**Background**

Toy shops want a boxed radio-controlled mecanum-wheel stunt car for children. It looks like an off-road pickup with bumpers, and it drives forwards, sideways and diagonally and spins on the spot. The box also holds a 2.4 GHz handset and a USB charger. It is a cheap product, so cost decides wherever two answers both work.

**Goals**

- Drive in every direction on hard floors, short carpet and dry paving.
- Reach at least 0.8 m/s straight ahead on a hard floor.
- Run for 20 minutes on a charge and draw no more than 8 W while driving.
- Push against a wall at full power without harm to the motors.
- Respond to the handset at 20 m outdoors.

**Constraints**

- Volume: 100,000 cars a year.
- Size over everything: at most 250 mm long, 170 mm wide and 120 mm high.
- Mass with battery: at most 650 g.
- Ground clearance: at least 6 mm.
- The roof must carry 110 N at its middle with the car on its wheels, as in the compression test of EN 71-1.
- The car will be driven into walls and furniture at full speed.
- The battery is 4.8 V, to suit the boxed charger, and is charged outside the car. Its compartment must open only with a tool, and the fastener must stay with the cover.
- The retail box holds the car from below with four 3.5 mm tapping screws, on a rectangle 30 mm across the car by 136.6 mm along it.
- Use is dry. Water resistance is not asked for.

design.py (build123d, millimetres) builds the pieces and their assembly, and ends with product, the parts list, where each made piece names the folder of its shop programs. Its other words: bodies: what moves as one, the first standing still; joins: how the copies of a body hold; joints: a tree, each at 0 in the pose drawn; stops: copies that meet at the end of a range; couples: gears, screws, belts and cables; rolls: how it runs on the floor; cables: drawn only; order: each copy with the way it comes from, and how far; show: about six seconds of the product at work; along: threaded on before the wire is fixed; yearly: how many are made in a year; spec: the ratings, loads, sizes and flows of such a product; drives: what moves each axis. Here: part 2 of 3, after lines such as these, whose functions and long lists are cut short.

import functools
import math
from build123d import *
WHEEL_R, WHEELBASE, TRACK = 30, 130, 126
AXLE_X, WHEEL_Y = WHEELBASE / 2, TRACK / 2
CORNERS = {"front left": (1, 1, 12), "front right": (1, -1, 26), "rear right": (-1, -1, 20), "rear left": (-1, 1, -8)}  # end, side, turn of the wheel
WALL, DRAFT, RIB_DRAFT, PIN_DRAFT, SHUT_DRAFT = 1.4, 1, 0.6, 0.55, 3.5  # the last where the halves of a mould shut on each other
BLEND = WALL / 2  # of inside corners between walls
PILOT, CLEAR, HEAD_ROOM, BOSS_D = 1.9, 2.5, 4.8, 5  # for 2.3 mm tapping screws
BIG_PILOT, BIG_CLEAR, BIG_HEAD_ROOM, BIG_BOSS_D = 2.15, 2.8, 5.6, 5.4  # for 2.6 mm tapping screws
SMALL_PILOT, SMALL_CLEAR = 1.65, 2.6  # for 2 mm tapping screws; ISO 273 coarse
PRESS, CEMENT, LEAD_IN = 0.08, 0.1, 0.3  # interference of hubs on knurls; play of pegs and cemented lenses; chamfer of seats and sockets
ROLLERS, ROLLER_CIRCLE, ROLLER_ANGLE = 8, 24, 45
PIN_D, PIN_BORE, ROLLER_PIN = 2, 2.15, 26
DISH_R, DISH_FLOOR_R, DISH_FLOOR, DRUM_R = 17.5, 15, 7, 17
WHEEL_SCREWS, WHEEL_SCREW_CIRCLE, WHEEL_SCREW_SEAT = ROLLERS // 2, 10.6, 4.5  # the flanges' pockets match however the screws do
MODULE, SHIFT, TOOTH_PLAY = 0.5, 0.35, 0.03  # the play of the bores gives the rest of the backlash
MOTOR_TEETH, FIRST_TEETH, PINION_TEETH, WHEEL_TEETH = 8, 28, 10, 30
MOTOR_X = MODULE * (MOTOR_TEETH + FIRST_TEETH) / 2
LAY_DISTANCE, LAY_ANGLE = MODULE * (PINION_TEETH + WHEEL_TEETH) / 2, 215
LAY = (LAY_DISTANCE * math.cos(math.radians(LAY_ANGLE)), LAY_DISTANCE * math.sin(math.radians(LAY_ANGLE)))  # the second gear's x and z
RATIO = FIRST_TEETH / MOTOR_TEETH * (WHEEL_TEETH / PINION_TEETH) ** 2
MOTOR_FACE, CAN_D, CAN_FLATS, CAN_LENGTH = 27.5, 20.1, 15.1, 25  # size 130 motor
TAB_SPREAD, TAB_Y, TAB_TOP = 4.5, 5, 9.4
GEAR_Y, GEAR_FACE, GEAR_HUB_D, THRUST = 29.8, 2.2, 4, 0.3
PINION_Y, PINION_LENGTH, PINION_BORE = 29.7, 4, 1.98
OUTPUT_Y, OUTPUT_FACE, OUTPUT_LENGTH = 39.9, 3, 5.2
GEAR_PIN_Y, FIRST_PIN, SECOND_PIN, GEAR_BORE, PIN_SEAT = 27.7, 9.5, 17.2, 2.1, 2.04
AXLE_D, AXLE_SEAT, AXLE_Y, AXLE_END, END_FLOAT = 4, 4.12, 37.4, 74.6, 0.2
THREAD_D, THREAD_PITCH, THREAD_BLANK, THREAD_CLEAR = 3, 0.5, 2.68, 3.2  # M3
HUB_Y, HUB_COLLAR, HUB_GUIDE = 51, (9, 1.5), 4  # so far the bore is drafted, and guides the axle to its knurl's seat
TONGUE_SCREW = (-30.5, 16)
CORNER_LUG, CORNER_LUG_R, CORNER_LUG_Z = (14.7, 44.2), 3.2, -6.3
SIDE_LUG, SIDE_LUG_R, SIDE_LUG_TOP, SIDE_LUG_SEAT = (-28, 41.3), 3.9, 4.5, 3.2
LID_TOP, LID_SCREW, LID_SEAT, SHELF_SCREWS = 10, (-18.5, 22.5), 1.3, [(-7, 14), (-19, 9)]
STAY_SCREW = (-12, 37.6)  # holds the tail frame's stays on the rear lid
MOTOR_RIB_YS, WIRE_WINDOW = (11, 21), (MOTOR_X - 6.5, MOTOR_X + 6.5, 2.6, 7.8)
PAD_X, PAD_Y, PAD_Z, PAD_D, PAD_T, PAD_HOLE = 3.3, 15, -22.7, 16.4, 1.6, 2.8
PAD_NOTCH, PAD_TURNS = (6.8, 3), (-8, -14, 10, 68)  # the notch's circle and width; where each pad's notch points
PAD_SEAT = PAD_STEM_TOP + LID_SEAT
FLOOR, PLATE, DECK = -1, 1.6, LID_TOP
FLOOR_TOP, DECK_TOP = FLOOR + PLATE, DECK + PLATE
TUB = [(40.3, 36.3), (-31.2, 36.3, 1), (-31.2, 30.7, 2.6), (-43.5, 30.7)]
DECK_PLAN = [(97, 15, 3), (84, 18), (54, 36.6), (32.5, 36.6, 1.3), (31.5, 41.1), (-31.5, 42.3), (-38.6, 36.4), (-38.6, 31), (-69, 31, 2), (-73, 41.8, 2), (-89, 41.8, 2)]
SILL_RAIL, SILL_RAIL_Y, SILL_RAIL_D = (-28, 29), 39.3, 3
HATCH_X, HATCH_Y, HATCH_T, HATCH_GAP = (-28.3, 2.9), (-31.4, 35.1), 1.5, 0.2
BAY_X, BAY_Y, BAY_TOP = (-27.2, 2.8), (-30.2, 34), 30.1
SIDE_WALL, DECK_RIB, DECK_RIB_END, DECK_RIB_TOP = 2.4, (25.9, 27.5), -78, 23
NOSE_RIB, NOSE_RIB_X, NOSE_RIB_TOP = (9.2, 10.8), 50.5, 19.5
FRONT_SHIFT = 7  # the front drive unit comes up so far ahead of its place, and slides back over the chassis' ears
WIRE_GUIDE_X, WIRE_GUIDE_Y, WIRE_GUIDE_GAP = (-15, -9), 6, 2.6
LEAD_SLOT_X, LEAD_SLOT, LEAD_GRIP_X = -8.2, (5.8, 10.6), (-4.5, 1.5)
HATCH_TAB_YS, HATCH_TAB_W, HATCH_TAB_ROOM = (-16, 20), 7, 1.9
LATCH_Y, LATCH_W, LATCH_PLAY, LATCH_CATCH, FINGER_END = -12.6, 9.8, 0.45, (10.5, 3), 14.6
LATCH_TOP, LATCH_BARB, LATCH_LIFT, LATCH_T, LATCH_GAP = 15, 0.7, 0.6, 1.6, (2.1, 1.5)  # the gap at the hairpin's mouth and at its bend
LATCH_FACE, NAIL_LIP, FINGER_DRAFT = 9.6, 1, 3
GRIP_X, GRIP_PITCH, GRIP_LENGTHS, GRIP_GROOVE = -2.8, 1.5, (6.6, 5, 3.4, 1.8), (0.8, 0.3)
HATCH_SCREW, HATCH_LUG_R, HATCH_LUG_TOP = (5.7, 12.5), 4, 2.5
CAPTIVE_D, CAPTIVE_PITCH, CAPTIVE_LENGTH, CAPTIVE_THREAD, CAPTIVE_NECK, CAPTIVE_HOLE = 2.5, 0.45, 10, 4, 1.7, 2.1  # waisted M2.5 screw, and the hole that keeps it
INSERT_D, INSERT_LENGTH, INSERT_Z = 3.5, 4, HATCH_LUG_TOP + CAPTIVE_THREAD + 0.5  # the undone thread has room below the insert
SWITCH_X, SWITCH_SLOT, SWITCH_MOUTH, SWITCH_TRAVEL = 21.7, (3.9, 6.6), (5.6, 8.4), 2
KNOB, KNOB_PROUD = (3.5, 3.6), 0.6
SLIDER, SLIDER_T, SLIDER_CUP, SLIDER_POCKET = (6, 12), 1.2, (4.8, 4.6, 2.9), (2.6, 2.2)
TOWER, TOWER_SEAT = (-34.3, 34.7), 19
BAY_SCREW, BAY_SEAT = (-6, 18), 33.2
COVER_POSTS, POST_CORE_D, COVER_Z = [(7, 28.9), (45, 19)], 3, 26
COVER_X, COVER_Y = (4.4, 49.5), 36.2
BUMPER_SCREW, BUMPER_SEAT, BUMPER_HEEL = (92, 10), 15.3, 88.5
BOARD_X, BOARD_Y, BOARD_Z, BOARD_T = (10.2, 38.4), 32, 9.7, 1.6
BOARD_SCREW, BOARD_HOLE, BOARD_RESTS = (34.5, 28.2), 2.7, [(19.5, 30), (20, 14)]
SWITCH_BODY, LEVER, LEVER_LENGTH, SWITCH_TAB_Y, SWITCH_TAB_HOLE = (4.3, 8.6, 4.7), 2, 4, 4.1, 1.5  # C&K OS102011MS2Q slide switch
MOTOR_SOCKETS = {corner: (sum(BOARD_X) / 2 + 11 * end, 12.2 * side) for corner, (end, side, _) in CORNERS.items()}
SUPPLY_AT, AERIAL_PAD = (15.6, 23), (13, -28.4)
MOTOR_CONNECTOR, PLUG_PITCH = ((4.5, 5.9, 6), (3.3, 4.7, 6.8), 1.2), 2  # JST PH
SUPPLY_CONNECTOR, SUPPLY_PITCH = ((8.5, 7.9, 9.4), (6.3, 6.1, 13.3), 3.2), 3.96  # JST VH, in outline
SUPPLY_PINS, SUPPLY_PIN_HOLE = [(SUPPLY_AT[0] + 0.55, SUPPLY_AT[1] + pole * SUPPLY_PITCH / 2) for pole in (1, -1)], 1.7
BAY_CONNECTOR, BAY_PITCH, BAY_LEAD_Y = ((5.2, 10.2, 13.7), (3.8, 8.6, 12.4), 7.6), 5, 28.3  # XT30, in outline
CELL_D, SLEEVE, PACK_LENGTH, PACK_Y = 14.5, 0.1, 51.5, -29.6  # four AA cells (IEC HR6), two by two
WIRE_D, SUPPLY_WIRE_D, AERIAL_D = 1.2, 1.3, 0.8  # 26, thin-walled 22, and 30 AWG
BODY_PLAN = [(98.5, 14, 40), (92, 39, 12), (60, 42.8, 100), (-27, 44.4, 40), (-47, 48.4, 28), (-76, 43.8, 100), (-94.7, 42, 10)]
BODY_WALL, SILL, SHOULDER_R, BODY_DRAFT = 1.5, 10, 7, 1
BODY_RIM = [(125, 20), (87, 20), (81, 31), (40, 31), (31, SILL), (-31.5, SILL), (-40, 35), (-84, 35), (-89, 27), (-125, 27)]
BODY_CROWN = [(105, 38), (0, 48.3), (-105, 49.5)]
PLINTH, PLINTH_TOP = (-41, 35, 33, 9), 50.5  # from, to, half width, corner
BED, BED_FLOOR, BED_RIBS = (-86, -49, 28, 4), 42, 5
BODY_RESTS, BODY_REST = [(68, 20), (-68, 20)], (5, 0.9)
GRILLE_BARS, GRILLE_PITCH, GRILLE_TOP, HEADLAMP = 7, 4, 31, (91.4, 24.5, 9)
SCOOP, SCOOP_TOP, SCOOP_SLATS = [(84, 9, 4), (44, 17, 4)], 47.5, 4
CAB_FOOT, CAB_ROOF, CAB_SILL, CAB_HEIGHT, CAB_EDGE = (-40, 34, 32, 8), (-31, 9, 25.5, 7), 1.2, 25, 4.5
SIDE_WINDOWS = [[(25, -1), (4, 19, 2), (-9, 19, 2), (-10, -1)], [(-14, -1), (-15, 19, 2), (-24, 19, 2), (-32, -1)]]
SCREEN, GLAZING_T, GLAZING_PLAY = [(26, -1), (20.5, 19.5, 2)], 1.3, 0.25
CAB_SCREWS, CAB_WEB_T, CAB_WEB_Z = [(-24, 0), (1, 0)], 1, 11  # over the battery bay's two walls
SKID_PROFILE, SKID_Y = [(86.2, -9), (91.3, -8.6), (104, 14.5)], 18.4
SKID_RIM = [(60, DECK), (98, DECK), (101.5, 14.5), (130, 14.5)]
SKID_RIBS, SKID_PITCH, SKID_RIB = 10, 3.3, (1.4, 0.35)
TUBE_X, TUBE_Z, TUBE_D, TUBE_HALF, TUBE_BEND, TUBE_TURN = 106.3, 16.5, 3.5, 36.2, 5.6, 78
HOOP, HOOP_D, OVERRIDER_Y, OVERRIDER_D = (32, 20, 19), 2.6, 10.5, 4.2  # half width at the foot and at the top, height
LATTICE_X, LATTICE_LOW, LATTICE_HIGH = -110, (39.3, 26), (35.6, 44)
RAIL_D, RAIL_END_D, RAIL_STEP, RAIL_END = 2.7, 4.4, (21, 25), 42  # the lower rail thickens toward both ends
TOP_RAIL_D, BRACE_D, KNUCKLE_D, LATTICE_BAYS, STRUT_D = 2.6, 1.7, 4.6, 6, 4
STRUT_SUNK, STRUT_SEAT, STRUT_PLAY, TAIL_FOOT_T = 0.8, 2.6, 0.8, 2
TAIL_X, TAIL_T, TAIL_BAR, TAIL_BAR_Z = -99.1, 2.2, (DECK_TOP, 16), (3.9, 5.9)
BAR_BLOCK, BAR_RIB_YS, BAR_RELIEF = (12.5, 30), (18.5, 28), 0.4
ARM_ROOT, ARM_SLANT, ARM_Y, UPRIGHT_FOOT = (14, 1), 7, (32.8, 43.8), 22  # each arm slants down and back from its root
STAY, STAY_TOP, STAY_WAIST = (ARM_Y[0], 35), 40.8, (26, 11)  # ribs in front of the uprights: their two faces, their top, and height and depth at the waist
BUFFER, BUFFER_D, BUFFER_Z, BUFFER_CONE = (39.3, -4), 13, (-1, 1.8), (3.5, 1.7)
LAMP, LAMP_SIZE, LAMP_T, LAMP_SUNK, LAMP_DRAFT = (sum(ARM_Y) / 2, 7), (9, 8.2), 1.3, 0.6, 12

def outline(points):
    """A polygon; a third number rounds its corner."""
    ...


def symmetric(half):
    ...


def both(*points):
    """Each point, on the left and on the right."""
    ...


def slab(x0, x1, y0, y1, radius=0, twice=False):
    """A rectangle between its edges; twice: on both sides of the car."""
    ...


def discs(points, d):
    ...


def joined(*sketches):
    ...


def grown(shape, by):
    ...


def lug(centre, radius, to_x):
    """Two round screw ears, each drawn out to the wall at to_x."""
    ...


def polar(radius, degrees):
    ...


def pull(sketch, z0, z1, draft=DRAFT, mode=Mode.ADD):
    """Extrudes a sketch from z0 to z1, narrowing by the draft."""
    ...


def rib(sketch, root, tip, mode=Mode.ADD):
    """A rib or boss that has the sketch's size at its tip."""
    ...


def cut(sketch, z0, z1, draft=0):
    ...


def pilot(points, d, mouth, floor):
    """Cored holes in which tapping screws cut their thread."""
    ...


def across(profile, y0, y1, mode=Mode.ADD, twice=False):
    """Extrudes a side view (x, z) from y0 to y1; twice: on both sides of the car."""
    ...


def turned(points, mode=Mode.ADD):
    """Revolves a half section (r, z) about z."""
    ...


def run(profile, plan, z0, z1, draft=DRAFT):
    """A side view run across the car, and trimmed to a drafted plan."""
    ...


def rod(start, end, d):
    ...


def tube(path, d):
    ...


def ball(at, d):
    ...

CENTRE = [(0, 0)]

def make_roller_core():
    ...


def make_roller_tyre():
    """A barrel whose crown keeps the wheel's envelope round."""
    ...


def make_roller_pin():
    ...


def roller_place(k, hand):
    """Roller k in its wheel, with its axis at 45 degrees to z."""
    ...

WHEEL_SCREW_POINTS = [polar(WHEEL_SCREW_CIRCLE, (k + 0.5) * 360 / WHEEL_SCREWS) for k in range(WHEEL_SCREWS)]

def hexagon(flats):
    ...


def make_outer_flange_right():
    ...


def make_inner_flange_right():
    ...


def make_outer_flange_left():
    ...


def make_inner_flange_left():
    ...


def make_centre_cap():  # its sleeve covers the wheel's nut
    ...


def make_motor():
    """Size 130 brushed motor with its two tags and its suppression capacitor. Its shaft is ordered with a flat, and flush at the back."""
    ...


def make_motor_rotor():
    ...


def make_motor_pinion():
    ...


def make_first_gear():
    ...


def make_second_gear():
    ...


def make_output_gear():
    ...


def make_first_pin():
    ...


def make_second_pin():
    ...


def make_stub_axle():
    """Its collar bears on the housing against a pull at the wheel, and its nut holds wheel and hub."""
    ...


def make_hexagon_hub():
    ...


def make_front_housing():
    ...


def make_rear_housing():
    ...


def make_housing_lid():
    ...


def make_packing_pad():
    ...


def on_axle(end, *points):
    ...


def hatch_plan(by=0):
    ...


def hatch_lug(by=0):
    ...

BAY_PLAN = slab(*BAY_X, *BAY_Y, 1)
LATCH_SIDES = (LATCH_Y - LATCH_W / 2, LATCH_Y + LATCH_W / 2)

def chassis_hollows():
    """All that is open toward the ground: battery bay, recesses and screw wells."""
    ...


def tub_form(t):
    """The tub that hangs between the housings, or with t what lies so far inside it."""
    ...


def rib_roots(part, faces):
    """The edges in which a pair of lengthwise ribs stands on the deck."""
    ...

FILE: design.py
def make_chassis():
    x, y = AXLE_X + SIDE_LUG[0], SIDE_LUG[1]
    front, side = TUB[0]
    with BuildPart() as chassis:
        add(tub_form(0))
        pull(symmetric(DECK_PLAN), DECK, DECK_TOP, 0)
        for (wall, half), way in ((TUB[0], 1), (TUB[-1], -1)):  # coves where the decks leave the tub
            wall += way * (DECK - FLOOR) * math.tan(math.radians(DRAFT))
            cove = [(wall - way, DECK + 1), (wall + way, DECK + 1), (wall + way, DECK), (wall, DECK, PLATE / 2), (wall - way * 0.02, DECK - 1), (wall - way, DECK - 1)]
            across(outline(cove), 0.5 - half, half - 0.5)
        for rail in (SILL_RAIL_Y, -SILL_RAIL_Y):  # a round rail under each sill
            with BuildSketch(Plane.XY.offset(DECK)):
                with Locations((sum(SILL_RAIL) / 2, rail)):
                    SlotCenterToCenter(SILL_RAIL[1] - SILL_RAIL[0], SILL_RAIL_D)
                split(bisect_by=Plane.XZ.offset(-rail), keep=Keep.BOTTOM)
            revolve(axis=Axis((0, rail, DECK), (-1, 0, 0)), revolution_arc=180)
        ears = joined(discs(both((x, y)), 2 * SIDE_LUG_R), slab(x - SIDE_LUG_R + 0.6, front, side - 1, y, twice=True)) & slab(0, front, -60, 60)
        pull(ears, FLOOR, SIDE_LUG_TOP)
        pull(slab(x - SIDE_LUG_R + 0.7, front - 0.1, side - 1, side + 0.5, twice=True), SIDE_LUG_TOP, DECK_TOP)
        add(tub_form(PLATE), mode=Mode.SUBTRACT)
        rib(slab(BAY_X[1] - 6, front - 1, side - SIDE_WALL, side - 1, twice=True), FLOOR + 0.5, DECK_TOP)  # the sides carry the span between the axles
        # battery bay, with frames over the hatch's recesses
        pull(grown(BAY_PLAN, WALL), FLOOR, BAY_TOP + WALL, RIB_DRAFT)
        pull(slab(HATCH_X[0] - 2.6, HATCH_X[1] + WALL, HATCH_Y[0] - WALL, HATCH_Y[1] + 0.5), FLOOR, FLOOR + HATCH_T + WALL, 0)
        pull(hatch_lug(1.2), FLOOR, HATCH_LUG_TOP + WALL)
        rib(discs([HATCH_SCREW], INSERT_D + 3), FLOOR, INSERT_Z + INSERT_LENGTH + 2.2)
        pull(slab(3, FINGER_END + 1.2, LATCH_SIDES[0] - 1.2, LATCH_SIDES[1] + 1.2), FLOOR, LATCH_CATCH[1], 0)
        # webs carry the rear deck, and two channels hold the rear motors' wires
        back, bay = TUB[-1][0] + 1, BAY_X[0] - 0.5
        web = outline([(DECK_RIB_END, DECK + 1), (DECK_RIB_END, DECK_TOP + 1), (back - 8, DECK_RIB_TOP), (bay, DECK_RIB_TOP), (bay, FLOOR + 0.5), (back, FLOOR + 0.5), (back, DECK + 1)])
        add(run(web, slab(DECK_RIB_END - 5, 0, *DECK_RIB, twice=True), FLOOR, DECK_RIB_TOP, RIB_DRAFT))
        fillet(rib_roots(chassis, DECK_RIB), PLATE / 2)
        for way in (1, -1):
            edge, grip = WIRE_GUIDE_Y + way * WIRE_GUIDE_GAP / 2, BAY_LEAD_Y + way * SUPPLY_WIRE_D
            pull(slab(*WIRE_GUIDE_X, edge, edge + way * 1.1, twice=True), BAY_TOP + WALL, BAY_TOP + WALL + 3, RIB_DRAFT)
            pull(slab(*LEAD_GRIP_X, grip, grip + way * 1.3), BAY_TOP + WALL, BAY_TOP + WALL + 3, RIB_DRAFT)  # grip the supply lead
        # two ribs carry the nose of the deck, and the front bumper's heel butts on them
        heel = BUMPER_HEEL - 0.1
        web = outline([(NOSE_RIB_X, DECK + 1), (NOSE_RIB_X, DECK_TOP + 1), (NOSE_RIB_X + 6, NOSE_RIB_TOP), (heel - 0.1, NOSE_RIB_TOP), (heel, BUMPER_SEAT), (BUMPER_SCREW[0] - 2, BUMPER_SEAT), (BUMPER_SCREW[0] - 2, DECK + 1)])
        add(run(web, slab(0, BUMPER_SCREW[0], *NOSE_RIB, twice=True), DECK, NOSE_RIB_TOP, RIB_DRAFT))
        fillet(rib_roots(chassis, NOSE_RIB), PLATE / 2)
        # posts for body, cover, board and bumper
        pull(discs(both(TOWER), BIG_HEAD_ROOM + 2.6), DECK, TOWER_SEAT + PLATE)
        pull(discs(both(BAY_SCREW), BIG_HEAD_ROOM + 2.6), BAY_TOP, BAY_SEAT + PLATE)
        rib(lug(COVER_POSTS[0], BOSS_D / 2, BAY_X[1] + 0.5), FLOOR + 0.5, COVER_Z)
        rib(discs(both(COVER_POSTS[1]), BOSS_D), DECK + 0.5, COVER_Z)
        rib(discs(both(BOARD_SCREW), BOSS_D - 0.2), FLOOR + 0.5, BOARD_Z)
        rib(discs(both(*BOARD_RESTS), 2.2), FLOOR + 0.5, BOARD_Z)
        pull(discs(both(BUMPER_SCREW), BOSS_D + 0.6), DECK, BUMPER_SEAT)
        for way in (1, -1):  # the slider's guides
            pull(slab(SWITCH_X + way * (SLIDER[0] / 2 + 0.15), SWITCH_X + way * (SLIDER[0] / 2 + 1.25), -8, 8), FLOOR, FLOOR_TOP + 2.5, 0)
        add(chassis_hollows(), mode=Mode.SUBTRACT)
        cut(slab(SWITCH_X - SWITCH_SLOT[0] / 2, SWITCH_X + SWITCH_SLOT[0] / 2, -SWITCH_SLOT[1] / 2, SWITCH_SLOT[1] / 2), FLOOR, FLOOR_TOP)
        for tab in HATCH_TAB_YS:
            sides = (tab - HATCH_TAB_W / 2 - 0.3, tab + HATCH_TAB_W / 2 + 0.3)
            cut(slab(HATCH_X[0] - 1.8, BAY_X[0] + 1, *sides), FLOOR + HATCH_T, FLOOR + HATCH_T + HATCH_TAB_ROOM)
            rib(slab(HATCH_X[0] - 1.8, HATCH_X[0], *sides), BAY_TOP + WALL, FLOOR + HATCH_T + HATCH_TAB_ROOM, Mode.SUBTRACT)
        pilot(both(*COVER_POSTS), PILOT, COVER_Z, COVER_Z - 9)
        pilot(both(BOARD_SCREW), PILOT, BOARD_Z, FLOOR_TOP)
        cut(discs(both(TOWER), BIG_CLEAR), TOWER_SEAT, TOWER_SEAT + PLATE)
        cut(discs(both(BAY_SCREW), BIG_CLEAR), BAY_SEAT, BAY_SEAT + PLATE)
        cut(discs(on_axle(1, SIDE_LUG, TONGUE_SCREW), CLEAR), FLOOR, SIDE_LUG_TOP)
        cut(discs(on_axle(1, *SHELF_SCREWS) + on_axle(-1, *SHELF_SCREWS, STAY_SCREW) + both(BUMPER_SCREW), CLEAR), DECK, BUMPER_SEAT)
        for axle, shift in ((AXLE_X, FRONT_SHIFT), (-AXLE_X, 0)):  # the motors' wires and plugs come up through these
            cut(slab(axle + WIRE_WINDOW[0], axle + WIRE_WINDOW[1] + shift, -WIRE_WINDOW[3], WIRE_WINDOW[3], 1), DECK, DECK_TOP)
        cut(Pos(LEAD_SLOT_X, BAY_LEAD_Y - 0.2) * centred(LEAD_SLOT, 0.5), BAY_TOP, BAY_TOP + WALL)  # the supply lead's socket goes down through this
    return chassis.part


def cover_wire_way():
    """The arch for the front motors' wires."""
    with BuildPart() as arch:
        extrude(Plane.YZ.offset(COVER_X[1] - 3) * outline([(-13.5, DECK), (13.5, DECK), (12.5, COVER_Z - 1.2, 1.5), (-12.5, COVER_Z - 1.2, 1.5)]), 5)
    return arch.part


def make_chassis_cover():
    plan = slab(COVER_X[0] - 10, COVER_X[1], -COVER_Y, COVER_Y, 4)
    with BuildPart() as cover:
        pull(plan, DECK_TOP, COVER_Z + WALL)
        fillet(cover.edges().group_by(Axis.Z)[-1], 2)
        cut(grown(plan, -WALL), DECK_TOP, COVER_Z, DRAFT)
        fillet(cover.edges(Select.LAST).group_by(Axis.Z)[-1], BLEND)
        cut(slab(COVER_X[0] - 20, COVER_X[0], -60, 60), COVER_Z + WALL + 1, DECK_TOP - 1, DRAFT)
        cut(joined(slab(0, SUPPLY_AT[0] + 5.5, -15.5, SUPPLY_AT[1], 1), Pos(*SUPPLY_AT) * centred((11, 9), 1)), COVER_Z, COVER_Z + WALL)  # way for the rear and supply wires
        add(cover_wire_way(), mode=Mode.SUBTRACT)
        rib(discs(both(BOARD_RESTS[0]), 2.2), COVER_Z, BOARD_Z + BOARD_T + 0.2)  # hold the board against a finger on the switch
        cut(discs(both(*COVER_POSTS), CLEAR), COVER_Z, COVER_Z + WALL)
    return cover.part


def latch_profile():
    """Side view of the hatch's hairpin latch: its barb drops behind the chassis' edge, and its legs meet before they yield."""
    (catch, ledge), root, (mouth, bend) = LATCH_CATCH, HATCH_X[1], LATCH_GAP
    tip, under, foot, crown = catch + LATCH_BARB, ledge + LATCH_LIFT, root + LATCH_T, LATCH_TOP - LATCH_T
    free = foot + 0.2 + bend
    return outline([(root - 1, FLOOR), (foot, FLOOR), (foot + 0.2, crown, 0.7), (free, crown, 0.7), (foot + mouth, FLOOR), (LATCH_FACE, FLOOR), (LATCH_FACE, under),
                    (tip, under), (tip, under + 0.5), (free + LATCH_T + 0.15, under + 4.8), (free + LATCH_T, LATCH_TOP, 2.2), (root + 0.25, LATCH_TOP, 2.2), (root + 0.1, FLOOR + HATCH_T), (root - 1, FLOOR + HATCH_T)])


def latch_run(profile):
    return run(profile, slab(0, FINGER_END, LATCH_SIDES[0] + LATCH_PLAY, LATCH_SIDES[1] - LATCH_PLAY), FLOOR, LATCH_TOP + 1, SHUT_DRAFT - 1)


def make_battery_hatch():
    top = FLOOR + HATCH_T
    with BuildPart() as hatch:
        pull(hatch_plan(-HATCH_GAP), FLOOR, top, 0)
        chamfer(hatch.edges().group_by(Axis.Z)[0], 0.25)
        pull(hatch_lug(-HATCH_GAP - 0.1), top, HATCH_LUG_TOP)
        add(latch_run(latch_profile()))
        pull(slab(LATCH_FACE - 2, LATCH_FACE + NAIL_LIP, LATCH_SIDES[0] + 1, LATCH_SIDES[1] - 1, 1.2), FLOOR, FLOOR + NAIL_LIP, 0)  # a nail lifts the hatch by this lip
        for k, length in enumerate(GRIP_LENGTHS):  # thumb grip
            cut(Pos(GRIP_X - k * GRIP_PITCH, LATCH_Y) * centred((GRIP_GROOVE[0], length)), FLOOR, FLOOR + GRIP_GROOVE[1], 20)
        tab = outline([(HATCH_X[0] - 1.2, top + 0.1), (HATCH_X[0] + HATCH_GAP, top + 0.1), (HATCH_X[0] + HATCH_GAP, top), (HATCH_X[0] + 3.2, top), (HATCH_X[0] + 2, top + 1.1), (HATCH_X[0] - 1.2, top + 1.1)])
        for y in HATCH_TAB_YS:
            across(tab, y - HATCH_TAB_W / 2, y + HATCH_TAB_W / 2)
        cut(discs([HATCH_SCREW], HEAD_ROOM + 0.2), FLOOR, HATCH_LUG_TOP - HATCH_T)
        cut(discs([HATCH_SCREW], CAPTIVE_HOLE), FLOOR, HATCH_LUG_TOP)  # the screw's thread is driven through once, and then keeps it in the hatch
    return hatch.part


def centred(size, radius=0):
    return slab(-size[0] / 2, size[0] / 2, -size[1] / 2, size[1] / 2, radius)


def make_switch_slider():
    with BuildPart() as slider:
        pull(centred(SLIDER, 0.8), 0, SLIDER_T, 0)
        pull(centred(KNOB, 0.4), 0, -PLATE - KNOB_PROUD, 0)
        cut(centred((KNOB[0] + 1, GRIP_GROOVE[0])), -PLATE - KNOB_PROUD, GRIP_GROOVE[1] - PLATE - KNOB_PROUD, 20)
        pull(centred(SLIDER_CUP, 0.6), SLIDER_T, SLIDER_CUP[2])  # takes the switch's lever
        cut(centred(SLIDER_POCKET), SLIDER_CUP[2], 0)
    return slider.part


# ---- Electrics
def board_plan():
    return slab(*BOARD_X, -BOARD_Y, BOARD_Y, 1.5)


def make_board():
    with BuildPart() as board:
        pull(board_plan(), 0, BOARD_T, 0)
        cut(discs(both(BOARD_SCREW), BOARD_HOLE), 0, BOARD_T)
        cut(discs(both((SWITCH_X, SWITCH_TAB_Y)), SWITCH_TAB_HOLE), 0, BOARD_T)
        cut(discs(SUPPLY_PINS, SUPPLY_PIN_HOLE), 0, BOARD_T)
    return board.part


def make_power_switch():
    with BuildPart() as switch:
        pull(centred(SWITCH_BODY), 0, -SWITCH_BODY[2], 0)
        cut(centred((3.1, 4 + SWITCH_TRAVEL)), -SWITCH_BODY[2] + 0.4, -SWITCH_BODY[2] + 2.5)
        cut(centred((LEVER + 0.1, LEVER + SWITCH_TRAVEL)), -SWITCH_BODY[2], -SWITCH_BODY[2] + 0.4)
    return switch.part


def make_switch_lever():
    with BuildPart() as lever:
        pull(centred((3, 3.8)), -SWITCH_BODY[2] + 0.45, -SWITCH_BODY[2] + 2.45, 0)
        pull(centred((LEVER, LEVER)), -SWITCH_BODY[2] + 0.45, -SWITCH_BODY[2] - LEVER_LENGTH, 0)
    return lever.part


def socket(size, nose, floor):
    with BuildPart() as shell:
        pull(centred(size), 0, size[2], 0)
        cut(centred((nose[0] + 0.04, nose[1] + 0.04)), floor, size[2])
        cut(slab(0, size[0], -0.6, 0.6), size[2] - 3, size[2])  # keyway
    return shell.part


def plug(size, nose, floor):
    depth = size[2] - floor
    with BuildPart() as shell:
        pull(centred(nose), 0, nose[2], 0)
        pull(slab(0, nose[0] / 2 + 0.5, -0.5, 0.5), depth - 2.9, nose[2], 0)  # key
        pull(centred((size[0] - 0.1, size[1] - 0.1)), depth + 0.1, nose[2], 0)
    return shell.part


def make_board_socket():
    return socket(*MOTOR_CONNECTOR)


def make_board_plug():
    return plug(*MOTOR_CONNECTOR)


def make_supply_socket():
    return socket(*SUPPLY_CONNECTOR)


def make_supply_plug():
    return plug(*SUPPLY_CONNECTOR)


def make_bay_socket():
    return socket(*BAY_CONNECTOR)


def make_battery_plug():
    return plug(*BAY_CONNECTOR)


def make_battery_pack():
    with BuildPart() as pack:
        across(centred((2 * (CELL_D + SLEEVE),) * 2, CELL_D / 2 + SLEEVE), 0, PACK_LENGTH)
        fillet(pack.edges().group_by(Axis.Y)[0] + pack.edges().group_by(Axis.Y)[-1], 1)
    return pack.part


# ---- Body
def pad_plan(size, t=0):
    x0, x1, half, radius = size
    return slab(x0 + t, x1 - t, t - half, half - t, radius - t)


@functools.cache
def body_form(t=0):
    """The body's outside before its wheel arches are cut, or with t what lies so far inside it."""
    with BuildSketch() as side:
        with BuildLine():
            crown = ThreePointArc(*[(x, z - t) for x, z in BODY_CROWN])
            Polyline(crown @ 1, (BODY_CROWN[2][0], 0), (BODY_CROWN[0][0], 0), crown @ 0)
        make_face()
    with BuildPart() as form:
        add(run(side.sketch, grown(symmetric(BODY_PLAN), -t), SILL - 1, 60, BODY_DRAFT))
        fillet(form.faces().sort_by(Axis.Z)[-1].edges(), SHOULDER_R - t)
        rib(pad_plan(PLINTH, t), 38, PLINTH_TOP - t)
        pull(grown(symmetric(SCOOP), -t), 38, SCOOP_TOP - t, 8)
        cut(pad_plan(BED, -t), 52, BED_FLOOR - t, 4)
        level = lambda z: form.faces().filter_by(Plane.XY).filter_by_position(Axis.Z, z - 0.01, z + 0.01).edges()
        if not t:
            fillet(level(BED_FLOOR), BODY_WALL / 2)
        if t == BODY_WALL:  # under the rim of the bed, the plinth and the scoop
            fillet(form.edges(Select.NEW).filter_by(lambda edge: edge.center().Z > BED_FLOOR), BODY_WALL / 2)
            fillet(level(SCOOP_TOP - t), BODY_WALL / 2)
            fillet(level(PLINTH_TOP - t), BODY_WALL / 2)
    return form.part


def under_rim():
    return outline([*BODY_RIM, (BODY_RIM[-1][0], -20), (BODY_RIM[0][0], -20)])


def stay_slots():
    """The tail frame's stays pass through the body's rear wall"""
    with BuildPart() as slots:
        pull(slab(TAIL_X, TAIL_X + 10, STAY[0] - 1.3, STAY[1] + 1.3, twice=True), BODY_RIM[-1][1] - 1, STAY_TOP + 0.5, SHUT_DRAFT)
    return slots.part


def make_body():
    with BuildPart() as posts:
        rib(discs(both(TOWER), BIG_BOSS_D), 52, TOWER_SEAT + PLATE)
        rib(discs(both(BAY_SCREW), BIG_BOSS_D), 52, BAY_SEAT + PLATE)
        rib(discs(CAB_SCREWS, HEAD_ROOM + 2.6), 52, BAY_TOP + WALL)  # the wells of the cab's screws stand on the battery bay
        with BuildSketch(mode=Mode.PRIVATE) as rests:  # carry a hand's push on the bonnet or the bed straight to the axles
            with Locations(*both(*BODY_RESTS)):
                Rectangle(*BODY_REST)
                Rectangle(*BODY_REST, rotation=90)
        rib(rests.sketch, 52, DECK_TOP)
        add(body_form(BODY_WALL / 2), mode=Mode.INTERSECT)
    with BuildPart() as body:
        add(body_form())
        with BuildSketch(mode=Mode.PRIVATE) as bars:  # grille and headlamps
            with Locations((BODY_PLAN[0][0] - 1, 0)), GridLocations(0, GRILLE_PITCH, 1, GRILLE_BARS):
                SlotOverall(3, 2)
        pull(bars.sketch, BODY_RIM[0][1], GRILLE_TOP)
        pull(discs(both(HEADLAMP[:2]), HEADLAMP[2]), BODY_RIM[0][1], GRILLE_TOP)
        add(body_form(BODY_WALL), mode=Mode.SUBTRACT)
        across(under_rim(), -WHEEL_Y, WHEEL_Y, Mode.SUBTRACT)
        add(stay_slots(), mode=Mode.SUBTRACT)
        add(posts.part)
        pilot(both(TOWER), BIG_PILOT, TOWER_SEAT + PLATE, TOWER_SEAT + 21)
        pilot(both(BAY_SCREW), BIG_PILOT, BAY_SEAT + PLATE, PLINTH_TOP - BODY_WALL - 0.3)
        cut(discs(CAB_SCREWS, HEAD_ROOM + 0.4), BAY_TOP + WALL, PLINTH_TOP - BODY_WALL, RIB_DRAFT)
        cut(discs(CAB_SCREWS, CLEAR), PLINTH_TOP - BODY_WALL, PLINTH_TOP)
        with BuildSketch(mode=Mode.PRIVATE) as slats:  # ribs in the load bed and on the bonnet scoop
            with Locations(((BED[0] + BED[1]) / 2, 0)), GridLocations(0, 10, 1, BED_RIBS):
                SlotOverall(BED[1] - BED[0] - 8, 2)
        pull(slats.sketch, BED_FLOOR, BED_FLOOR + 0.8, 10)
        with BuildSketch(mode=Mode.PRIVATE) as louvres:
            with Locations((62, 0)), GridLocations(6, 0, SCOOP_SLATS, 1):
                SlotOverall(15, 2, rotation=90)
        pull(louvres.sketch, SCOOP_TOP, SCOOP_TOP + 0.8, 10)
    return body.part


@functools.cache
def cab_form(t=0):
    with BuildPart() as form:
        lean = 1.3 * t  # the screen slopes, so its wall is measured wider
        for size, z in ((CAB_FOOT, 0), (CAB_FOOT, CAB_SILL), (CAB_ROOF, CAB_HEIGHT)):
            with BuildSketch(Plane.XY.offset(z)):
                add(pad_plan((size[0], size[1] + t - lean, *size[2:]), t))
        loft(ruled=True)
        if t:
            cut(slab(-60, 60, -60, 60), CAB_HEIGHT - t, CAB_HEIGHT)
        fillet(form.edges().group_by(Axis.Z)[-1], CAB_EDGE - t)
    return form.part


def cab_windows():
    with BuildPart() as windows:
        for corners in SIDE_WINDOWS:
            across(outline(corners), 15, 40, twice=True)
        screen = outline([*SCREEN, *[(-p[0], *p[1:]) for p in reversed(SCREEN)]])
        extrude(Plane.YZ.offset(9) * screen, 30)
        extrude(Plane.YZ.offset(-44) * screen.scale(0.85), 14)
    return windows.part


def cab_web(t):
    return slab(CAB_SCREWS[0][0], CAB_SCREWS[1][0], -t / 2, t / 2)


def make_cab():
    with BuildPart() as cab:
        add(cab_form())
        add(cab_form(WALL), mode=Mode.SUBTRACT)
        add(cab_windows(), mode=Mode.SUBTRACT)
        rib(discs(CAB_SCREWS, BOSS_D - 0.4), CAB_HEIGHT - 1, 0)
        rib(cab_web(CAB_WEB_T), CAB_HEIGHT - 1, CAB_WEB_Z)  # carries the roof between its posts
        pilot(CAB_SCREWS, PILOT, 0, 18)
        with BuildSketch(mode=Mode.PRIVATE) as rails:
            with Locations(((CAB_ROOF[0] + CAB_ROOF[1]) / 2, 0)), GridLocations(0, 10, 1, 4):
                SlotOverall(26, 2.2)
        pull(rails.sketch, CAB_HEIGHT, CAB_HEIGHT + 0.9, 10)
    return cab.part


def make_glazing():
    with BuildPart() as glazing:
        add(cab_form(WALL + GLAZING_PLAY))
        add(cab_form(WALL + GLAZING_PLAY + GLAZING_T), mode=Mode.SUBTRACT)
        cut(joined(discs(CAB_SCREWS, BOSS_D + 0.6), cab_web(CAB_WEB_T + 2)), 15, CAB_HEIGHT)
    return glazing.part


# ---- Bumpers
def over_skid_rim():
    return outline([*SKID_RIM, (SKID_RIM[-1][0], 40), (SKID_RIM[0][0], 40)])


def skid_form(t=0):
    (x0, z0), _, (x1, z1) = SKID_PROFILE
    side = outline([*SKID_PROFILE, (x1 + 5.5, z1 + 10), (x0 - 0.1, z1 + 10)])
    return run(grown(side, -t), slab(x0 - 0.2 + t, 120, t - SKID_Y, SKID_Y - t), z1 + 1, z0 - 1)


def make_skid_plate():
    _, (x0, z0), (x1, z1) = SKID_PROFILE
    width, height = SKID_RIB
    with BuildPart() as bosses:
        rib(discs(both(BUMPER_SCREW), BOSS_D - 0.4), z0, DECK)
        add(skid_form(WALL / 2), mode=Mode.INTERSECT)
    with BuildPart() as hollow:
        add(skid_form(WALL))
        fillet(hollow.edges().filter_by(lambda edge: edge.center().Z < z1), BLEND)
    with BuildPart() as skid:
        add(skid_form())
        ridge = outline([(x0, z0 + 1), (x0 + height + 0.6, z0 + 1), (x1 + height, z1), (x1 - 0.5, z1)])
        with BuildSketch(mode=Mode.PRIVATE) as lanes:
            with Locations((x1, 0)), GridLocations(0, SKID_PITCH, 1, SKID_RIBS):
                Rectangle(40, width)
        add(run(ridge, lanes.sketch, z1, z0, PIN_DRAFT))
        add(hollow.part, mode=Mode.SUBTRACT)
        add(bosses.part)
        across(over_skid_rim(), -WHEEL_Y, WHEEL_Y, Mode.SUBTRACT)
        pilot(both(BUMPER_SCREW), PILOT, DECK, z0 + 5)
    return skid.part


def tube_path():
    """The front tube's centre line. In the bumpers x runs across the car, y up and z forward."""
    ends = [(TUBE_HALF + TUBE_BEND * math.sin(a), TUBE_BEND * (math.cos(a) - 1)) for a in (math.radians(TUBE_TURN / 2), math.radians(TUBE_TURN))]
    with BuildLine(Plane.XZ) as path:
        ThreePointArc((-ends[1][0], ends[1][1]), (-ends[0][0], ends[0][1]), (-TUBE_HALF, 0))
        Line((-TUBE_HALF, 0), (TUBE_HALF, 0))
        ThreePointArc((TUBE_HALF, 0), *ends)
    return path.wire()


def make_front_bumper():
    foot, top, height = HOOP
    path, reach = tube_path(), BUMPER_SCREW[0] - TUBE_X
    with BuildLine() as hoop:
        FilletPolyline((-foot, 0), (-top, height), (top, height), (foot, 0), radius=6)
    with BuildPart() as bumper:
        tube(path, TUBE_D)
        fillet(bumper.faces().filter_by(GeomType.PLANE).edges(), 1.2)
        tube(hoop.wire(), HOOP_D)
        for x in (-OVERRIDER_Y, OVERRIDER_Y):
            with BuildSketch(Plane.XY.shift_origin((x, height / 2, 0))):
                SlotOverall(height + OVERRIDER_D + 0.4, OVERRIDER_D, rotation=90)
                split(bisect_by=Plane.YZ)
            revolve(axis=Axis((x, 0, 0), (0, 1, 0)))
        seat = BUMPER_SEAT - TUBE_Z  # the tongue that is screwed to the chassis
        across(outline([(-SKID_Y, 0), (-14.5, BUMPER_HEEL - TUBE_X, 2), (14.5, BUMPER_HEEL - TUBE_X, 2), (SKID_Y, 0)]), seat, seat + PLATE)
        across(discs(either((BUMPER_SCREW[1], reach)), CLEAR), seat, seat + PLATE, Mode.SUBTRACT)
    return bumper.part


def either(*points):
    return [(side * x, y) for x, y in points for side in (1, -1)]


def make_rear_bumper():
    (low_x, low), (high_x, high) = LATTICE_LOW, LATTICE_HIGH
    corners, reach = either(LATTICE_LOW, LATTICE_HIGH), TAIL_X - LATTICE_X + STRUT_SUNK
    with BuildPart() as bumper:
        thick, thin = RAIL_END_D / 2, RAIL_D / 2
        half = [(RAIL_END, low), (RAIL_END, low + thick, thick - 0.3), (RAIL_STEP[1], low + thick, 3), (RAIL_STEP[0], low + thin, 3)]
        revolve(outline([*half, *[(-p[0], *p[1:]) for p in reversed(half)]]), Axis((0, low, 0), (1, 0, 0)))
        for x, y in either(LATTICE_HIGH):
            ball((x, y, 0), KNUCKLE_D)
        rod((-high_x, high, 0), (high_x, high, 0), TOP_RAIL_D)
        for side in (1, -1):
            rod((side * low_x, low, 0), (side * high_x, high, 0), TOP_RAIL_D + 0.2)
        bay = (2 * high_x - 2) / LATTICE_BAYS
        for k in range(LATTICE_BAYS):  # zigzag braces
            ends = (1 - high_x + k * bay + 1.6, 1 - high_x + (k + 1) * bay - 1.6)[::1 if k % 2 else -1]
            rod((ends[0], high, 0), (ends[1], low, 0), BRACE_D)
        rib(discs(corners, STRUT_D), 0, reach)
        pilot(corners, SMALL_PILOT, reach, reach - 5)
    return bumper.part


def arm_back(height):
    """The depth of an arm's rear face."""
    return ARM_ROOT[1] - (ARM_ROOT[0] - height) * math.tan(math.radians(ARM_SLANT))


def lamp_seats():
    """The floors of the lamps' pockets, in the arms' front faces."""
    return [Pos(x, y, arm_back(y) + TAIL_T) * Rot(ARM_SLANT, 0, 0) * Pos(0, 0, -LAMP_SUNK) for x, y in either(LAMP)]


def lens(play):
    with BuildPart() as form:
        pull(grown(centred(LAMP_SIZE, 1.5), play), LAMP_T, 0, LAMP_DRAFT)
    return form.part


def make_tail_frame():
    """Carries the lattice on two uprights, and a round buffer and an orange lamp on each of two slanting arms."""
    (x, low), (top_x, high), (inner, outer), (back, front) = LATTICE_LOW, LATTICE_HIGH, ARM_Y, BUFFER_Z
    sockets, reach = either(LATTICE_LOW, LATTICE_HIGH), SHELF_SCREWS[1][0] - AXLE_X - TAIL_X
    top, rim, (cone, rise) = DECK_TOP + TAIL_FOOT_T, BUFFER_D / 2, BUFFER_CONE
    tip = BUFFER[1] + cone + 0.2
    rear = [(tip, arm_back(tip)), ARM_ROOT, (UPRIGHT_FOOT, 0), (high, 0)]
    face = [(inner + 2, tip), (outer, tip), (outer, top), (x + 2.5, top + 4), (x + 2.5, low), (top_x + 2.5, high), (inner, high), (inner, tip + 3)]
    with BuildPart() as buffer:
        turned([(0, back + rise), (1, back + rise), (cone, back), (rim, back, 1.2), (rim, front, 1.2), (cone, front), (1, front + rise), (0, front + rise)])
    with BuildPart() as frame:
        extrude(Plane.YZ * outline([*rear, *[(v, z + TAIL_T) for v, z in reversed(rear)]]), outer, both=True)
        pull(joined(*[outline([(side * u, v) for u, v in face][::side]) for side in (1, -1)]), back - 1, TAIL_BAR_Z[1], 0, Mode.INTERSECT)
        with Locations(*either(BUFFER)):
            add(buffer.part)
        pull(discs(sockets, STRUT_D + STRUT_PLAY + 2), 0, STRUT_SEAT)
        pull(slab(-inner - 1, inner + 1, *TAIL_BAR), *TAIL_BAR_Z, 0)
        for side in (1, -1):
            pull(slab(side * inner, side * (inner + 1), *TAIL_BAR), TAIL_BAR_Z[0], TAIL_T, 0)
            pull(slab(side * BAR_BLOCK[0], side * BAR_BLOCK[1], *TAIL_BAR), TAIL_BAR_Z[0], TAIL_BAR_Z[0] - BAR_RELIEF, 0)
            for y in BAR_RIB_YS:
                pull(slab(side * y - 0.6, side * y + 0.6, *TAIL_BAR), TAIL_BAR_Z[0], TAIL_BAR_Z[0] - 2 * BAR_RELIEF, 0)
        holes = [(side * SHELF_SCREWS[1][1], reach) for side in (1, -1)]  # the foot that is screwed to the chassis
        across(outline([(-inner - 1, TAIL_BAR_Z[1]), (inner + 1, TAIL_BAR_Z[1]), (inner + 1, 11), (14, reach + 4, 2), (-14, reach + 4, 2), (-inner - 1, 11)]), DECK_TOP, top)
        # two stays brace the uprights, each on a leg that is screwed down through the deck
        screw = STAY_SCREW[0] - AXLE_X - TAIL_X
        toe = screw + 3.5
        for side in (1, -1):
            across(outline([(side * inner, 2), (side * (x + 2.5), 2), (side * (x + 2), toe, 2), (side * inner, toe)]), DECK_TOP, top)
        with BuildPart(mode=Mode.PRIVATE) as stays:
            extrude(Plane.YZ * outline([(top, 2), (top, toe), (top + 2, toe - 0.1), STAY_WAIST, (STAY_TOP, STRUT_SEAT + 0.5), (STAY_TOP, 1)]), x, both=True)
            faces = [(STAY[0], DECK_TOP), (STAY[1], DECK_TOP), (STAY[1] - 0.3, STAY_TOP), (STAY[0] + 0.3, STAY_TOP)]
            pull(joined(*[outline([(side * u, v) for u, v in faces][::side]) for side in (1, -1)]), 0, toe + 1, PIN_DRAFT, Mode.INTERSECT)
        add(stays.part)
        fillet(frame.edges().filter_by(Axis.X).sort_by_distance((0, top, TAIL_BAR_Z[1]))[0], TAIL_FOOT_T / 2)
        across(discs(holes + either((STAY_SCREW[1], screw)), CLEAR), DECK_TOP, top, Mode.SUBTRACT)
        cut(discs(sockets, STRUT_D + STRUT_PLAY), 0, STRUT_SUNK)
        cut(discs(sockets, SMALL_CLEAR), 0, STRUT_SEAT)
        add([seat * lens(CEMENT / 2) for seat in lamp_seats()], mode=Mode.SUBTRACT)
    return frame.part


def make_tail_lamp():
    return lens(0)


def cross_recess(d, height):
    cut(joined(centred((1.1 * d, 0.22 * d)), centred((0.22 * d, 1.1 * d))), height, height / 2)


def make_screw(d, length):
    """Pan-head tapping screw with a cross recess."""
    head, height = 0.95 * d, 0.83 * d
    with BuildPart() as screw:
        turned([(0, -length), (0.1 * d, -length), (d / 2, 0.8 * d - length), (d / 2, 0), (head, 0), (head, height, 0.35 * d), (0, height)])
        cross_recess(d, height)
    return screw.part


def make_hatch_screw():
    """Captive pan-head screw: its waist slides in the hatch until the thread is out of the insert."""
    r, neck, start, head, height = CAPTIVE_D / 2, CAPTIVE_NECK / 2, CAPTIVE_THREAD - CAPTIVE_LENGTH, 2.2, 1.8
    with BuildPart() as screw:
        turned([(0, -CAPTIVE_LENGTH), (r - 0.3, -CAPTIVE_LENGTH), (r, 0.3 - CAPTIVE_LENGTH), (r, start), (neck, start), (neck, 0), (head, 0), (head, height, 0.8), (0, height)])
        cross_recess(CAPTIVE_D, height)
    return screw.part


def make_hatch_insert():
    with BuildPart() as insert:
        pull(discs(CENTRE, INSERT_D), 0, -INSERT_LENGTH, 0)
        cut(discs(CENTRE, CAPTIVE_D), 0, -INSERT_LENGTH)
    return insert.part


def make_wheel_nut():  # ISO 10511 M3
    with BuildPart() as nut:
        pull(hexagon(5.5), 0, 2.4, 0)
        pull(discs(CENTRE, 5.2), 2.4, 4, 14)
        cut(discs(CENTRE, THREAD_D), 0, 4)
    return nut.part


# ---- Where the pieces go
CAR = Pos(0, 0, WHEEL_R)
UP = Rot(180, 0, 0)  # a screw that is driven from below
ENDS = (1, -1)


def shaft(corner, at, y, turn=0):
    """A piece on a shaft of that corner's train, y out from the centre line, turned from +x toward +z."""
    end, side, _ = CORNERS[corner]
    x, z = polar(1, turn)
    return CAR * Plane((end * AXLE_X + at[0], side * y, at[1]), x_dir=(x, 0, z), z_dir=(0, side, 0)).location


def wheel_place(corner, y=WHEEL_Y):
    return shaft(corner, (0, 0), y, -90 - CORNERS[corner][2])


def hand(corner):
    return CORNERS[corner][0] * CORNERS[corner][1]


def meshing(turn, count, toward, other):
    """The turn of a gear of other teeth that meshes with one of count teeth, seen from it in the direction toward."""
    return toward + 180 - (180 - count * (toward - turn)) / other


SECOND_TURN = meshing(0, WHEEL_TEETH, LAY_ANGLE, PINION_TEETH)
FIRST_TURN = meshing(SECOND_TURN, WHEEL_TEETH, LAY_ANGLE - 180, PINION_TEETH)
MOTOR_TURN = meshing(FIRST_TURN, FIRST_TEETH, 0, MOTOR_TEETH)
MOTORS = [shaft(c, (MOTOR_X, 0), MOTOR_FACE, 90 + 90 * CORNERS[c][1]) for c in CORNERS]
ROLLER_PLACES = [wheel_place(c) * roller_place(k, hand(c)) for c in CORNERS for k in range(ROLLERS)]
RIGHT_HAND, LEFT_HAND = ([c for c in CORNERS if hand(c) == way] for way in (1, -1))
BOARD_TOP = BOARD_Z + BOARD_T

PLUG_TOP, SUPPLY_PLUG_TOP = (BOARD_TOP + floor + nose[2] for _, nose, floor in (MOTOR_CONNECTOR, SUPPLY_CONNECTOR))
PACK_X, PACK_Z = (BAY_X[0] + BAY_X[1]) / 2, FLOOR + HATCH_T + CELL_D + SLEEVE
# The battery's plug and socket lie loose on the hatch, beside the pack
PAIR_LENGTH, PAIR_Z = BAY_CONNECTOR[2] + BAY_CONNECTOR[1][2], FLOOR + HATCH_T + BAY_CONNECTOR[0][0] / 2
PAIR = CAR * Plane((PACK_X - PAIR_LENGTH / 2, BAY_LEAD_Y, PAIR_Z), x_dir=(0, 0, 1), z_dir=(1, 0, 0)).location


def at_height(points, z, turn=Location()):
    return [CAR * Pos(x, y, z) * turn for x, y in points]


def upright(x, z=0):
    """Bumper pieces stand across the car."""
    return CAR * Plane((x, 0, z), x_dir=(0, 1, 0), z_dir=(1, 0, 0)).location


if __name__ == "__main__":
    outer_right, inner_right, outer_left, inner_left = make_outer_flange_right(), make_inner_flange_right(), make_outer_flange_left(), make_inner_flange_left()
    core, tyre, roller_pin, cap = make_roller_core(), make_roller_tyre(), make_roller_pin(), make_centre_cap()
    motor, rotor, pinion, first_gear, second_gear, output_gear = make_motor(), make_motor_rotor(), make_motor_pinion(), make_first_gear(), make_second_gear(), make_output_gear()
    first_pin, second_pin, axle, hub = make_first_pin(), make_second_pin(), make_stub_axle(), make_hexagon_hub()
    lid, pad, lamp, board_socket, board_plug = make_housing_lid(), make_packing_pad(), make_tail_lamp(), make_board_socket(), make_board_plug()
    short_screw, screw, long_screw, big_screw = make_screw(2.3, 6), make_screw(2.3, 8), make_screw(2.3, 12), make_screw(2.6, 8)
    tail_screw, small_screw, nut = make_screw(2.3, 10), make_screw(2, 6), make_wheel_nut()
    pads = on_axle(1, (PAD_X, PAD_Y)) + on_axle(-1, (-PAD_X, PAD_Y))
    assembly = Compound(children=[
        CAR * make_chassis(),  # Chassis-1
        CAR * make_chassis_cover(),  # Chassis cover-1
        CAR * make_battery_hatch(),  # Battery hatch-1
        CAR * Pos(SWITCH_X, SWITCH_TRAVEL / 2, FLOOR_TOP + 0.1) * make_switch_slider(),  # Switch slider-1
        CAR * Pos(AXLE_X, 0, 0) * make_front_housing(),  # Front housing-1
        CAR * Pos(-AXLE_X, 0, 0) * make_rear_housing(),  # Rear housing-1
        *[CAR * Pos(end * AXLE_X, 0, 0) * lid for end in ENDS],  # Housing lid
        *[place * Rot(0, 0, turn) * pad for place, turn in zip(at_height(pads, PAD_Z), PAD_TURNS)],  # Packing pad
        *[place * motor for place in MOTORS],  # Motor
        *[shaft(c, (MOTOR_X, 0), MOTOR_FACE, MOTOR_TURN) * rotor for c in CORNERS],  # Motor rotor
        *[shaft(c, (MOTOR_X, 0), PINION_Y, MOTOR_TURN) * pinion for c in CORNERS],  # Motor pinion
        *[shaft(c, (0, 0), GEAR_Y, FIRST_TURN) * first_gear for c in CORNERS],  # First gear
        *[shaft(c, LAY, GEAR_Y, SECOND_TURN) * second_gear for c in CORNERS],  # Second gear
        *[shaft(c, (0, 0), OUTPUT_Y) * output_gear for c in CORNERS],  # Output gear
        *[shaft(c, (0, 0), GEAR_PIN_Y) * first_pin for c in CORNERS],  # First pin
        *[shaft(c, LAY, GEAR_PIN_Y) * second_pin for c in CORNERS],  # Second pin
        *[shaft(c, (0, 0), AXLE_Y) * axle for c in CORNERS],  # Stub axle
        *[wheel_place(c, HUB_Y) * hub for c in CORNERS],  # Hexagon hub
        *[wheel_place(c) * outer_right for c in RIGHT_HAND],  # Outer flange right
        *[wheel_place(c) * UP * inner_right for c in RIGHT_HAND],  # Inner flange right
        *[wheel_place(c) * outer_left for c in LEFT_HAND],  # Outer flange left
        *[wheel_place(c) * UP * inner_left for c in LEFT_HAND],  # Inner flange left
        *[place * core for place in ROLLER_PLACES],  # Roller core
        *[place * tyre for place in ROLLER_PLACES],  # Roller tyre
        *[place * Pos(0, 0, -ROLLER_PIN / 2) * roller_pin for place in ROLLER_PLACES],  # Roller pin
        *[wheel_place(c) * cap for c in CORNERS],  # Centre cap
        CAR * Pos(0, 0, BOARD_Z) * make_board(),  # Board-1
        CAR * Pos(SWITCH_X, 0, BOARD_Z) * make_power_switch(),  # Power switch-1
        CAR * Pos(SWITCH_X, SWITCH_TRAVEL / 2, BOARD_Z) * make_switch_lever(),  # Switch lever-1
        *[place * board_socket for place in at_height(MOTOR_SOCKETS.values(), BOARD_TOP)],  # Board socket
        *[place * board_plug for place in at_height(MOTOR_SOCKETS.values(), BOARD_TOP + MOTOR_CONNECTOR[2])],  # Board plug
        CAR * Pos(*SUPPLY_AT, BOARD_TOP) * make_supply_socket(),  # Supply socket-1
        CAR * Pos(*SUPPLY_AT, BOARD_TOP + SUPPLY_CONNECTOR[2]) * make_supply_plug(),  # Supply plug-1
        PAIR * make_bay_socket(),  # Bay socket-1
        PAIR * Pos(0, 0, BAY_CONNECTOR[2]) * make_battery_plug(),  # Battery plug-1
        CAR * Pos(PACK_X, PACK_Y, PACK_Z) * make_battery_pack(),  # Battery pack-1
        CAR * make_body(),  # Body-1
        CAR * Pos(0, 0, PLINTH_TOP) * make_cab(),  # Cab-1
        CAR * Pos(0, 0, PLINTH_TOP) * make_glazing(),  # Glazing-1
        CAR * make_skid_plate(),  # Skid plate-1
        upright(TUBE_X, TUBE_Z) * make_front_bumper(),  # Front bumper-1
        upright(LATTICE_X) * make_rear_bumper(),  # Rear bumper-1
        upright(TAIL_X) * make_tail_frame(),  # Tail frame-1
        *[upright(TAIL_X) * seat * lamp for seat in lamp_seats()],  # Tail lamp
        *[wheel_place(c) * UP * Pos(x, y, WHEEL_SCREW_SEAT) * screw for c in CORNERS for x, y in WHEEL_SCREW_POINTS],  # Flange screw
        *[wheel_place(c) * Pos(0, 0, DISH_FLOOR) * nut for c in CORNERS],  # Wheel nut
        *[place * short_screw for end in ENDS for place in at_height(on_axle(end, LID_SCREW, CORNER_LUG), LID_SEAT)],  # Lid screw
        *[place * short_screw for place in at_height(on_axle(1, SIDE_LUG), SIDE_LUG_SEAT, UP)],  # Ear screw
        *[place * short_screw for place in at_height(pads, PAD_SEAT)],  # Pad screw
        *[place * screw for place in at_height(on_axle(1, *SHELF_SCREWS) + on_axle(-1, SHELF_SCREWS[0]), DECK_TOP)],  # Shelf screw
        *[place * tail_screw for place in at_height(on_axle(-1, SHELF_SCREWS[1], STAY_SCREW), DECK_TOP + TAIL_FOOT_T)],  # Tail screw
        *[upright(TAIL_X) * Pos(x, y, STRUT_SEAT) * small_screw for x, y in either(LATTICE_LOW, LATTICE_HIGH)],  # Lattice screw
        *[place * screw for place in at_height(on_axle(1, TONGUE_SCREW), FLOOR_TOP)],  # Tongue screw
        *[place * screw for place in at_height(both(BOARD_SCREW), BOARD_TOP)],  # Board screw
        *[place * screw for place in at_height(both(*COVER_POSTS), COVER_Z + WALL)],  # Cover screw
        *[place * long_screw for place in at_height(both(BUMPER_SCREW), BUMPER_SEAT + PLATE)],  # Bumper screw
        *[place * screw for place in at_height(CAB_SCREWS, PLINTH_TOP - BODY_WALL, UP)],  # Cab screw
        *[place * big_screw for place in at_height(both(TOWER), TOWER_SEAT, UP) + at_height(both(BAY_SCREW), BAY_SEAT, UP)],  # Body screw
        CAR * Pos(*HATCH_SCREW, HATCH_LUG_TOP - HATCH_T) * UP * make_hatch_screw(),  # Hatch screw-1
        CAR * Pos(*HATCH_SCREW, INSERT_Z) * UP * make_hatch_insert(),  # Hatch insert-1
    ])


# ---- The product
def copies(name, *numbers):
    return [f"{name}-{n}" for n in numbers]


def span(name, first, count):
    return copies(name, *range(first, first + count))


def moulded(name, material, finish):
    return {name: {"folder": name.lower().replace(" ", "_"), "material": material, "finish": finish}}


def spot(place, z=0):
    return [round(v, 3) for v in (place * Pos(0, 0, z)).position]


def way_of(place):
    return [round(v, 5) for v in place.z_axis.direction]


def put(names, way=None, travel=30):
    return {"put": [names] if isinstance(names, str) else names, **({"from": list(way), "travel": travel} if way else {})}


def wire(colour, d, *points):
    return {"d": d, "finish": f"{colour} plastic", "through": [["frame", [x, y, z + WHEEL_R], list(way)] for (x, y, z), way in points]}


ABOVE, BELOW, AHEAD, BEHIND = (0, 0, 1), (0, 0, -1), (1, 0, 0), (-1, 0, 0)
BLACK, YELLOW = "#24262b plastic", "#ffcc14 plastic"
MOTOR = "brushed DC motor, size 130, 4.8 V, 13000 rpm, 1.8 A and 6 mN m stalled, shaft with flat, with 100 nF capacitor and a 0.65 A PTC in its end cap"
SWITCH = "slide switch C&K OS102011MS2Q, one pole, 0.1 A 12 V"
bodies, joints, couples, drives, joins, wheels, cables = {"frame": ["Chassis-1"]}, [], [], [], [], [], []
wheel_groups, train_groups, train_steps, wheel_steps = [], [], {1: [], -1: []}, []

for n, (corner, (end, side, _)) in enumerate(CORNERS.items(), 1):
    one = lambda name: f"{name}-{n}"
    kind, same = ("right", RIGHT_HAND) if corner in RIGHT_HAND else ("left", LEFT_HAND)
    outer, inner = (f"{name} flange {kind}-{same.index(corner) + 1}" for name in ("Outer", "Inner"))
    first, out, back = (n - 1) * ROLLERS + 1, (0, side, 0), (0, -side, 0)
    wheel, flange_screws = f"{corner} wheel", span("Flange screw", (n - 1) * WHEEL_SCREWS + 1, WHEEL_SCREWS)
    bodies[wheel] = [outer, inner, *map(one, ("Stub axle", "Output gear", "Hexagon hub", "Centre cap", "Wheel nut")), *flange_screws, *span("Roller pin", first, ROLLERS)]
    joints.append({"name": wheel, "type": "hinge", "on": "frame", "moves": wheel, "at": spot(wheel_place(corner)), "axis": [0, 1, 0]})
    driver, driving = wheel, one("Output gear")
    for name, at, parts, ratio in (("second gear", LAY, ["Second gear"], WHEEL_TEETH / PINION_TEETH), ("first gear", (0, 0), ["First gear"], WHEEL_TEETH / PINION_TEETH),
                                   ("rotor", (MOTOR_X, 0), ["Motor pinion", "Motor rotor"], FIRST_TEETH / MOTOR_TEETH)):
        name = f"{corner} {name}"
        bodies[name] = list(map(one, parts))
        joints.append({"name": name, "type": "hinge", "on": "frame", "moves": name, "at": spot(shaft(corner, at, GEAR_Y + 2)), "axis": [0, 1, 0]})
        couples.append({"follows": name, "drive": driver, "ratio": -ratio, "between": [one(parts[0]), driving]})
        driver, driving = name, one(parts[0])
    # 1 mN m at 0.4 A, and 4.7 at the 1.45 A that flow when it stalls, x 31.5 x 0.73 for three stages; 13000 rpm / 31.5 = 413 rpm, 1.3 m/s
    drives.append({"joint": wheel, "by": [one("Motor"), one("Motor rotor")], "rated": 0.022, "peak": 0.1, "speed": round(13000 * 6 / RATIO), "brake": False})
    wheels.append([wheel, *span("Roller tyre", first, ROLLERS)])
    joins += [[one(a), one(b), "press"] for a, b in (("Motor pinion", "Motor rotor"), ("Output gear", "Stub axle"), ("Hexagon hub", "Stub axle"))] + [[one("Centre cap"), outer, "snap"]]
    for k in range(first, first + ROLLERS):
        name, place = f"roller {k}", ROLLER_PLACES[k - 1]
        bodies[name] = [f"Roller core-{k}", f"Roller tyre-{k}"]
        joints.append({"name": name, "type": "hinge", "on": wheel, "moves": name, "at": spot(place), "axis": way_of(place)})
        joins.append([f"Roller tyre-{k}", f"Roller core-{k}", "overmould"])
        # the tyre is moulded onto its core and never slides on
        wheel_groups.append({"group": name, "steps": [put(f"Roller core-{k}"), *[put(f"Roller {part}-{k}", way_of(place)) for part in ("tyre", "pin")]]})
    wheel_groups.append({"group": wheel, "steps": [put(outer), put([f"@roller {k}" for k in range(first, first + ROLLERS)], back), put(inner, back), put(flange_screws, back, 20)]})
    train_groups += [{"group": f"motor {n}", "steps": [put([one("Motor"), one("Motor rotor")]), put(one("Motor pinion"), out, 12)]},
                     {"group": f"second {n}", "steps": [put(one("Second gear")), put(one("Second pin"), out, 20)]},
                     {"group": f"first {n}", "steps": [put(one("First gear")), put(one("First pin"), out, 12)]},
                     {"group": f"axle {n}", "steps": [put(one("Stub axle")), put(one("Output gear"), back, 10), put(one("Hexagon hub"), out, 26)]}]
    # One by one into their seats: axle and first gear roll down the second gear's teeth, and the rotor turns as its pinion drops into mesh
    roll = lambda count, angle: {"turn": {"at": [round(end * AXLE_X + MODULE * count / 2 / math.cos(math.radians(LAY_ANGLE)), 2), 0, WHEEL_R], "axis": [0, 1, 0], "angle": angle}}
    train_steps[end] += [put(f"@second {n}", ABOVE), put(f"@axle {n}", ABOVE) | roll(WHEEL_TEETH, -22), put(f"@first {n}", ABOVE) | roll(PINION_TEETH, -25), put(f"@motor {n}", ABOVE)]
    wheel_steps += [put(f"@{wheel}", out), put(one("Wheel nut"), out, 12), put(one("Centre cap"), out, 16)]
    px, py = MOTOR_SOCKETS[corner]
    for pole, colour in ((1, "red"), (-1, "black")):
        x, y, to = end * AXLE_X + MOTOR_X + pole * TAB_SPREAD, side * TAB_Y, py + side * end * pole * PLUG_PITCH / 2
        lane = y + side * end * pole * 1.5
        if end > 0:
            route = [((x, y, TAB_TOP), ABOVE), ((x, y, 16), ABOVE), ((x - 7.5, lane, 23.6), BEHIND), ((px + 4.3, to, 23.6), BEHIND), ((px, to, PLUG_TOP), BELOW)]
        else:
            channel = [((u, side * (WIRE_GUIDE_Y - pole * WIRE_GUIDE_GAP / 4), BAY_TOP + WALL + 1), AHEAD) for u in (WIRE_GUIDE_X[0] - 1, WIRE_GUIDE_X[1] + 1)]
            route = [((x, y, TAB_TOP), ABOVE), ((x, y, 24), ABOVE), ((x + 9, lane, 33), AHEAD), *channel, ((px - 7, to, 33), AHEAD), ((px, to, 26), BELOW), ((px, to, PLUG_TOP), BELOW)]
        cables.append(wire(colour, WIRE_D, *route))
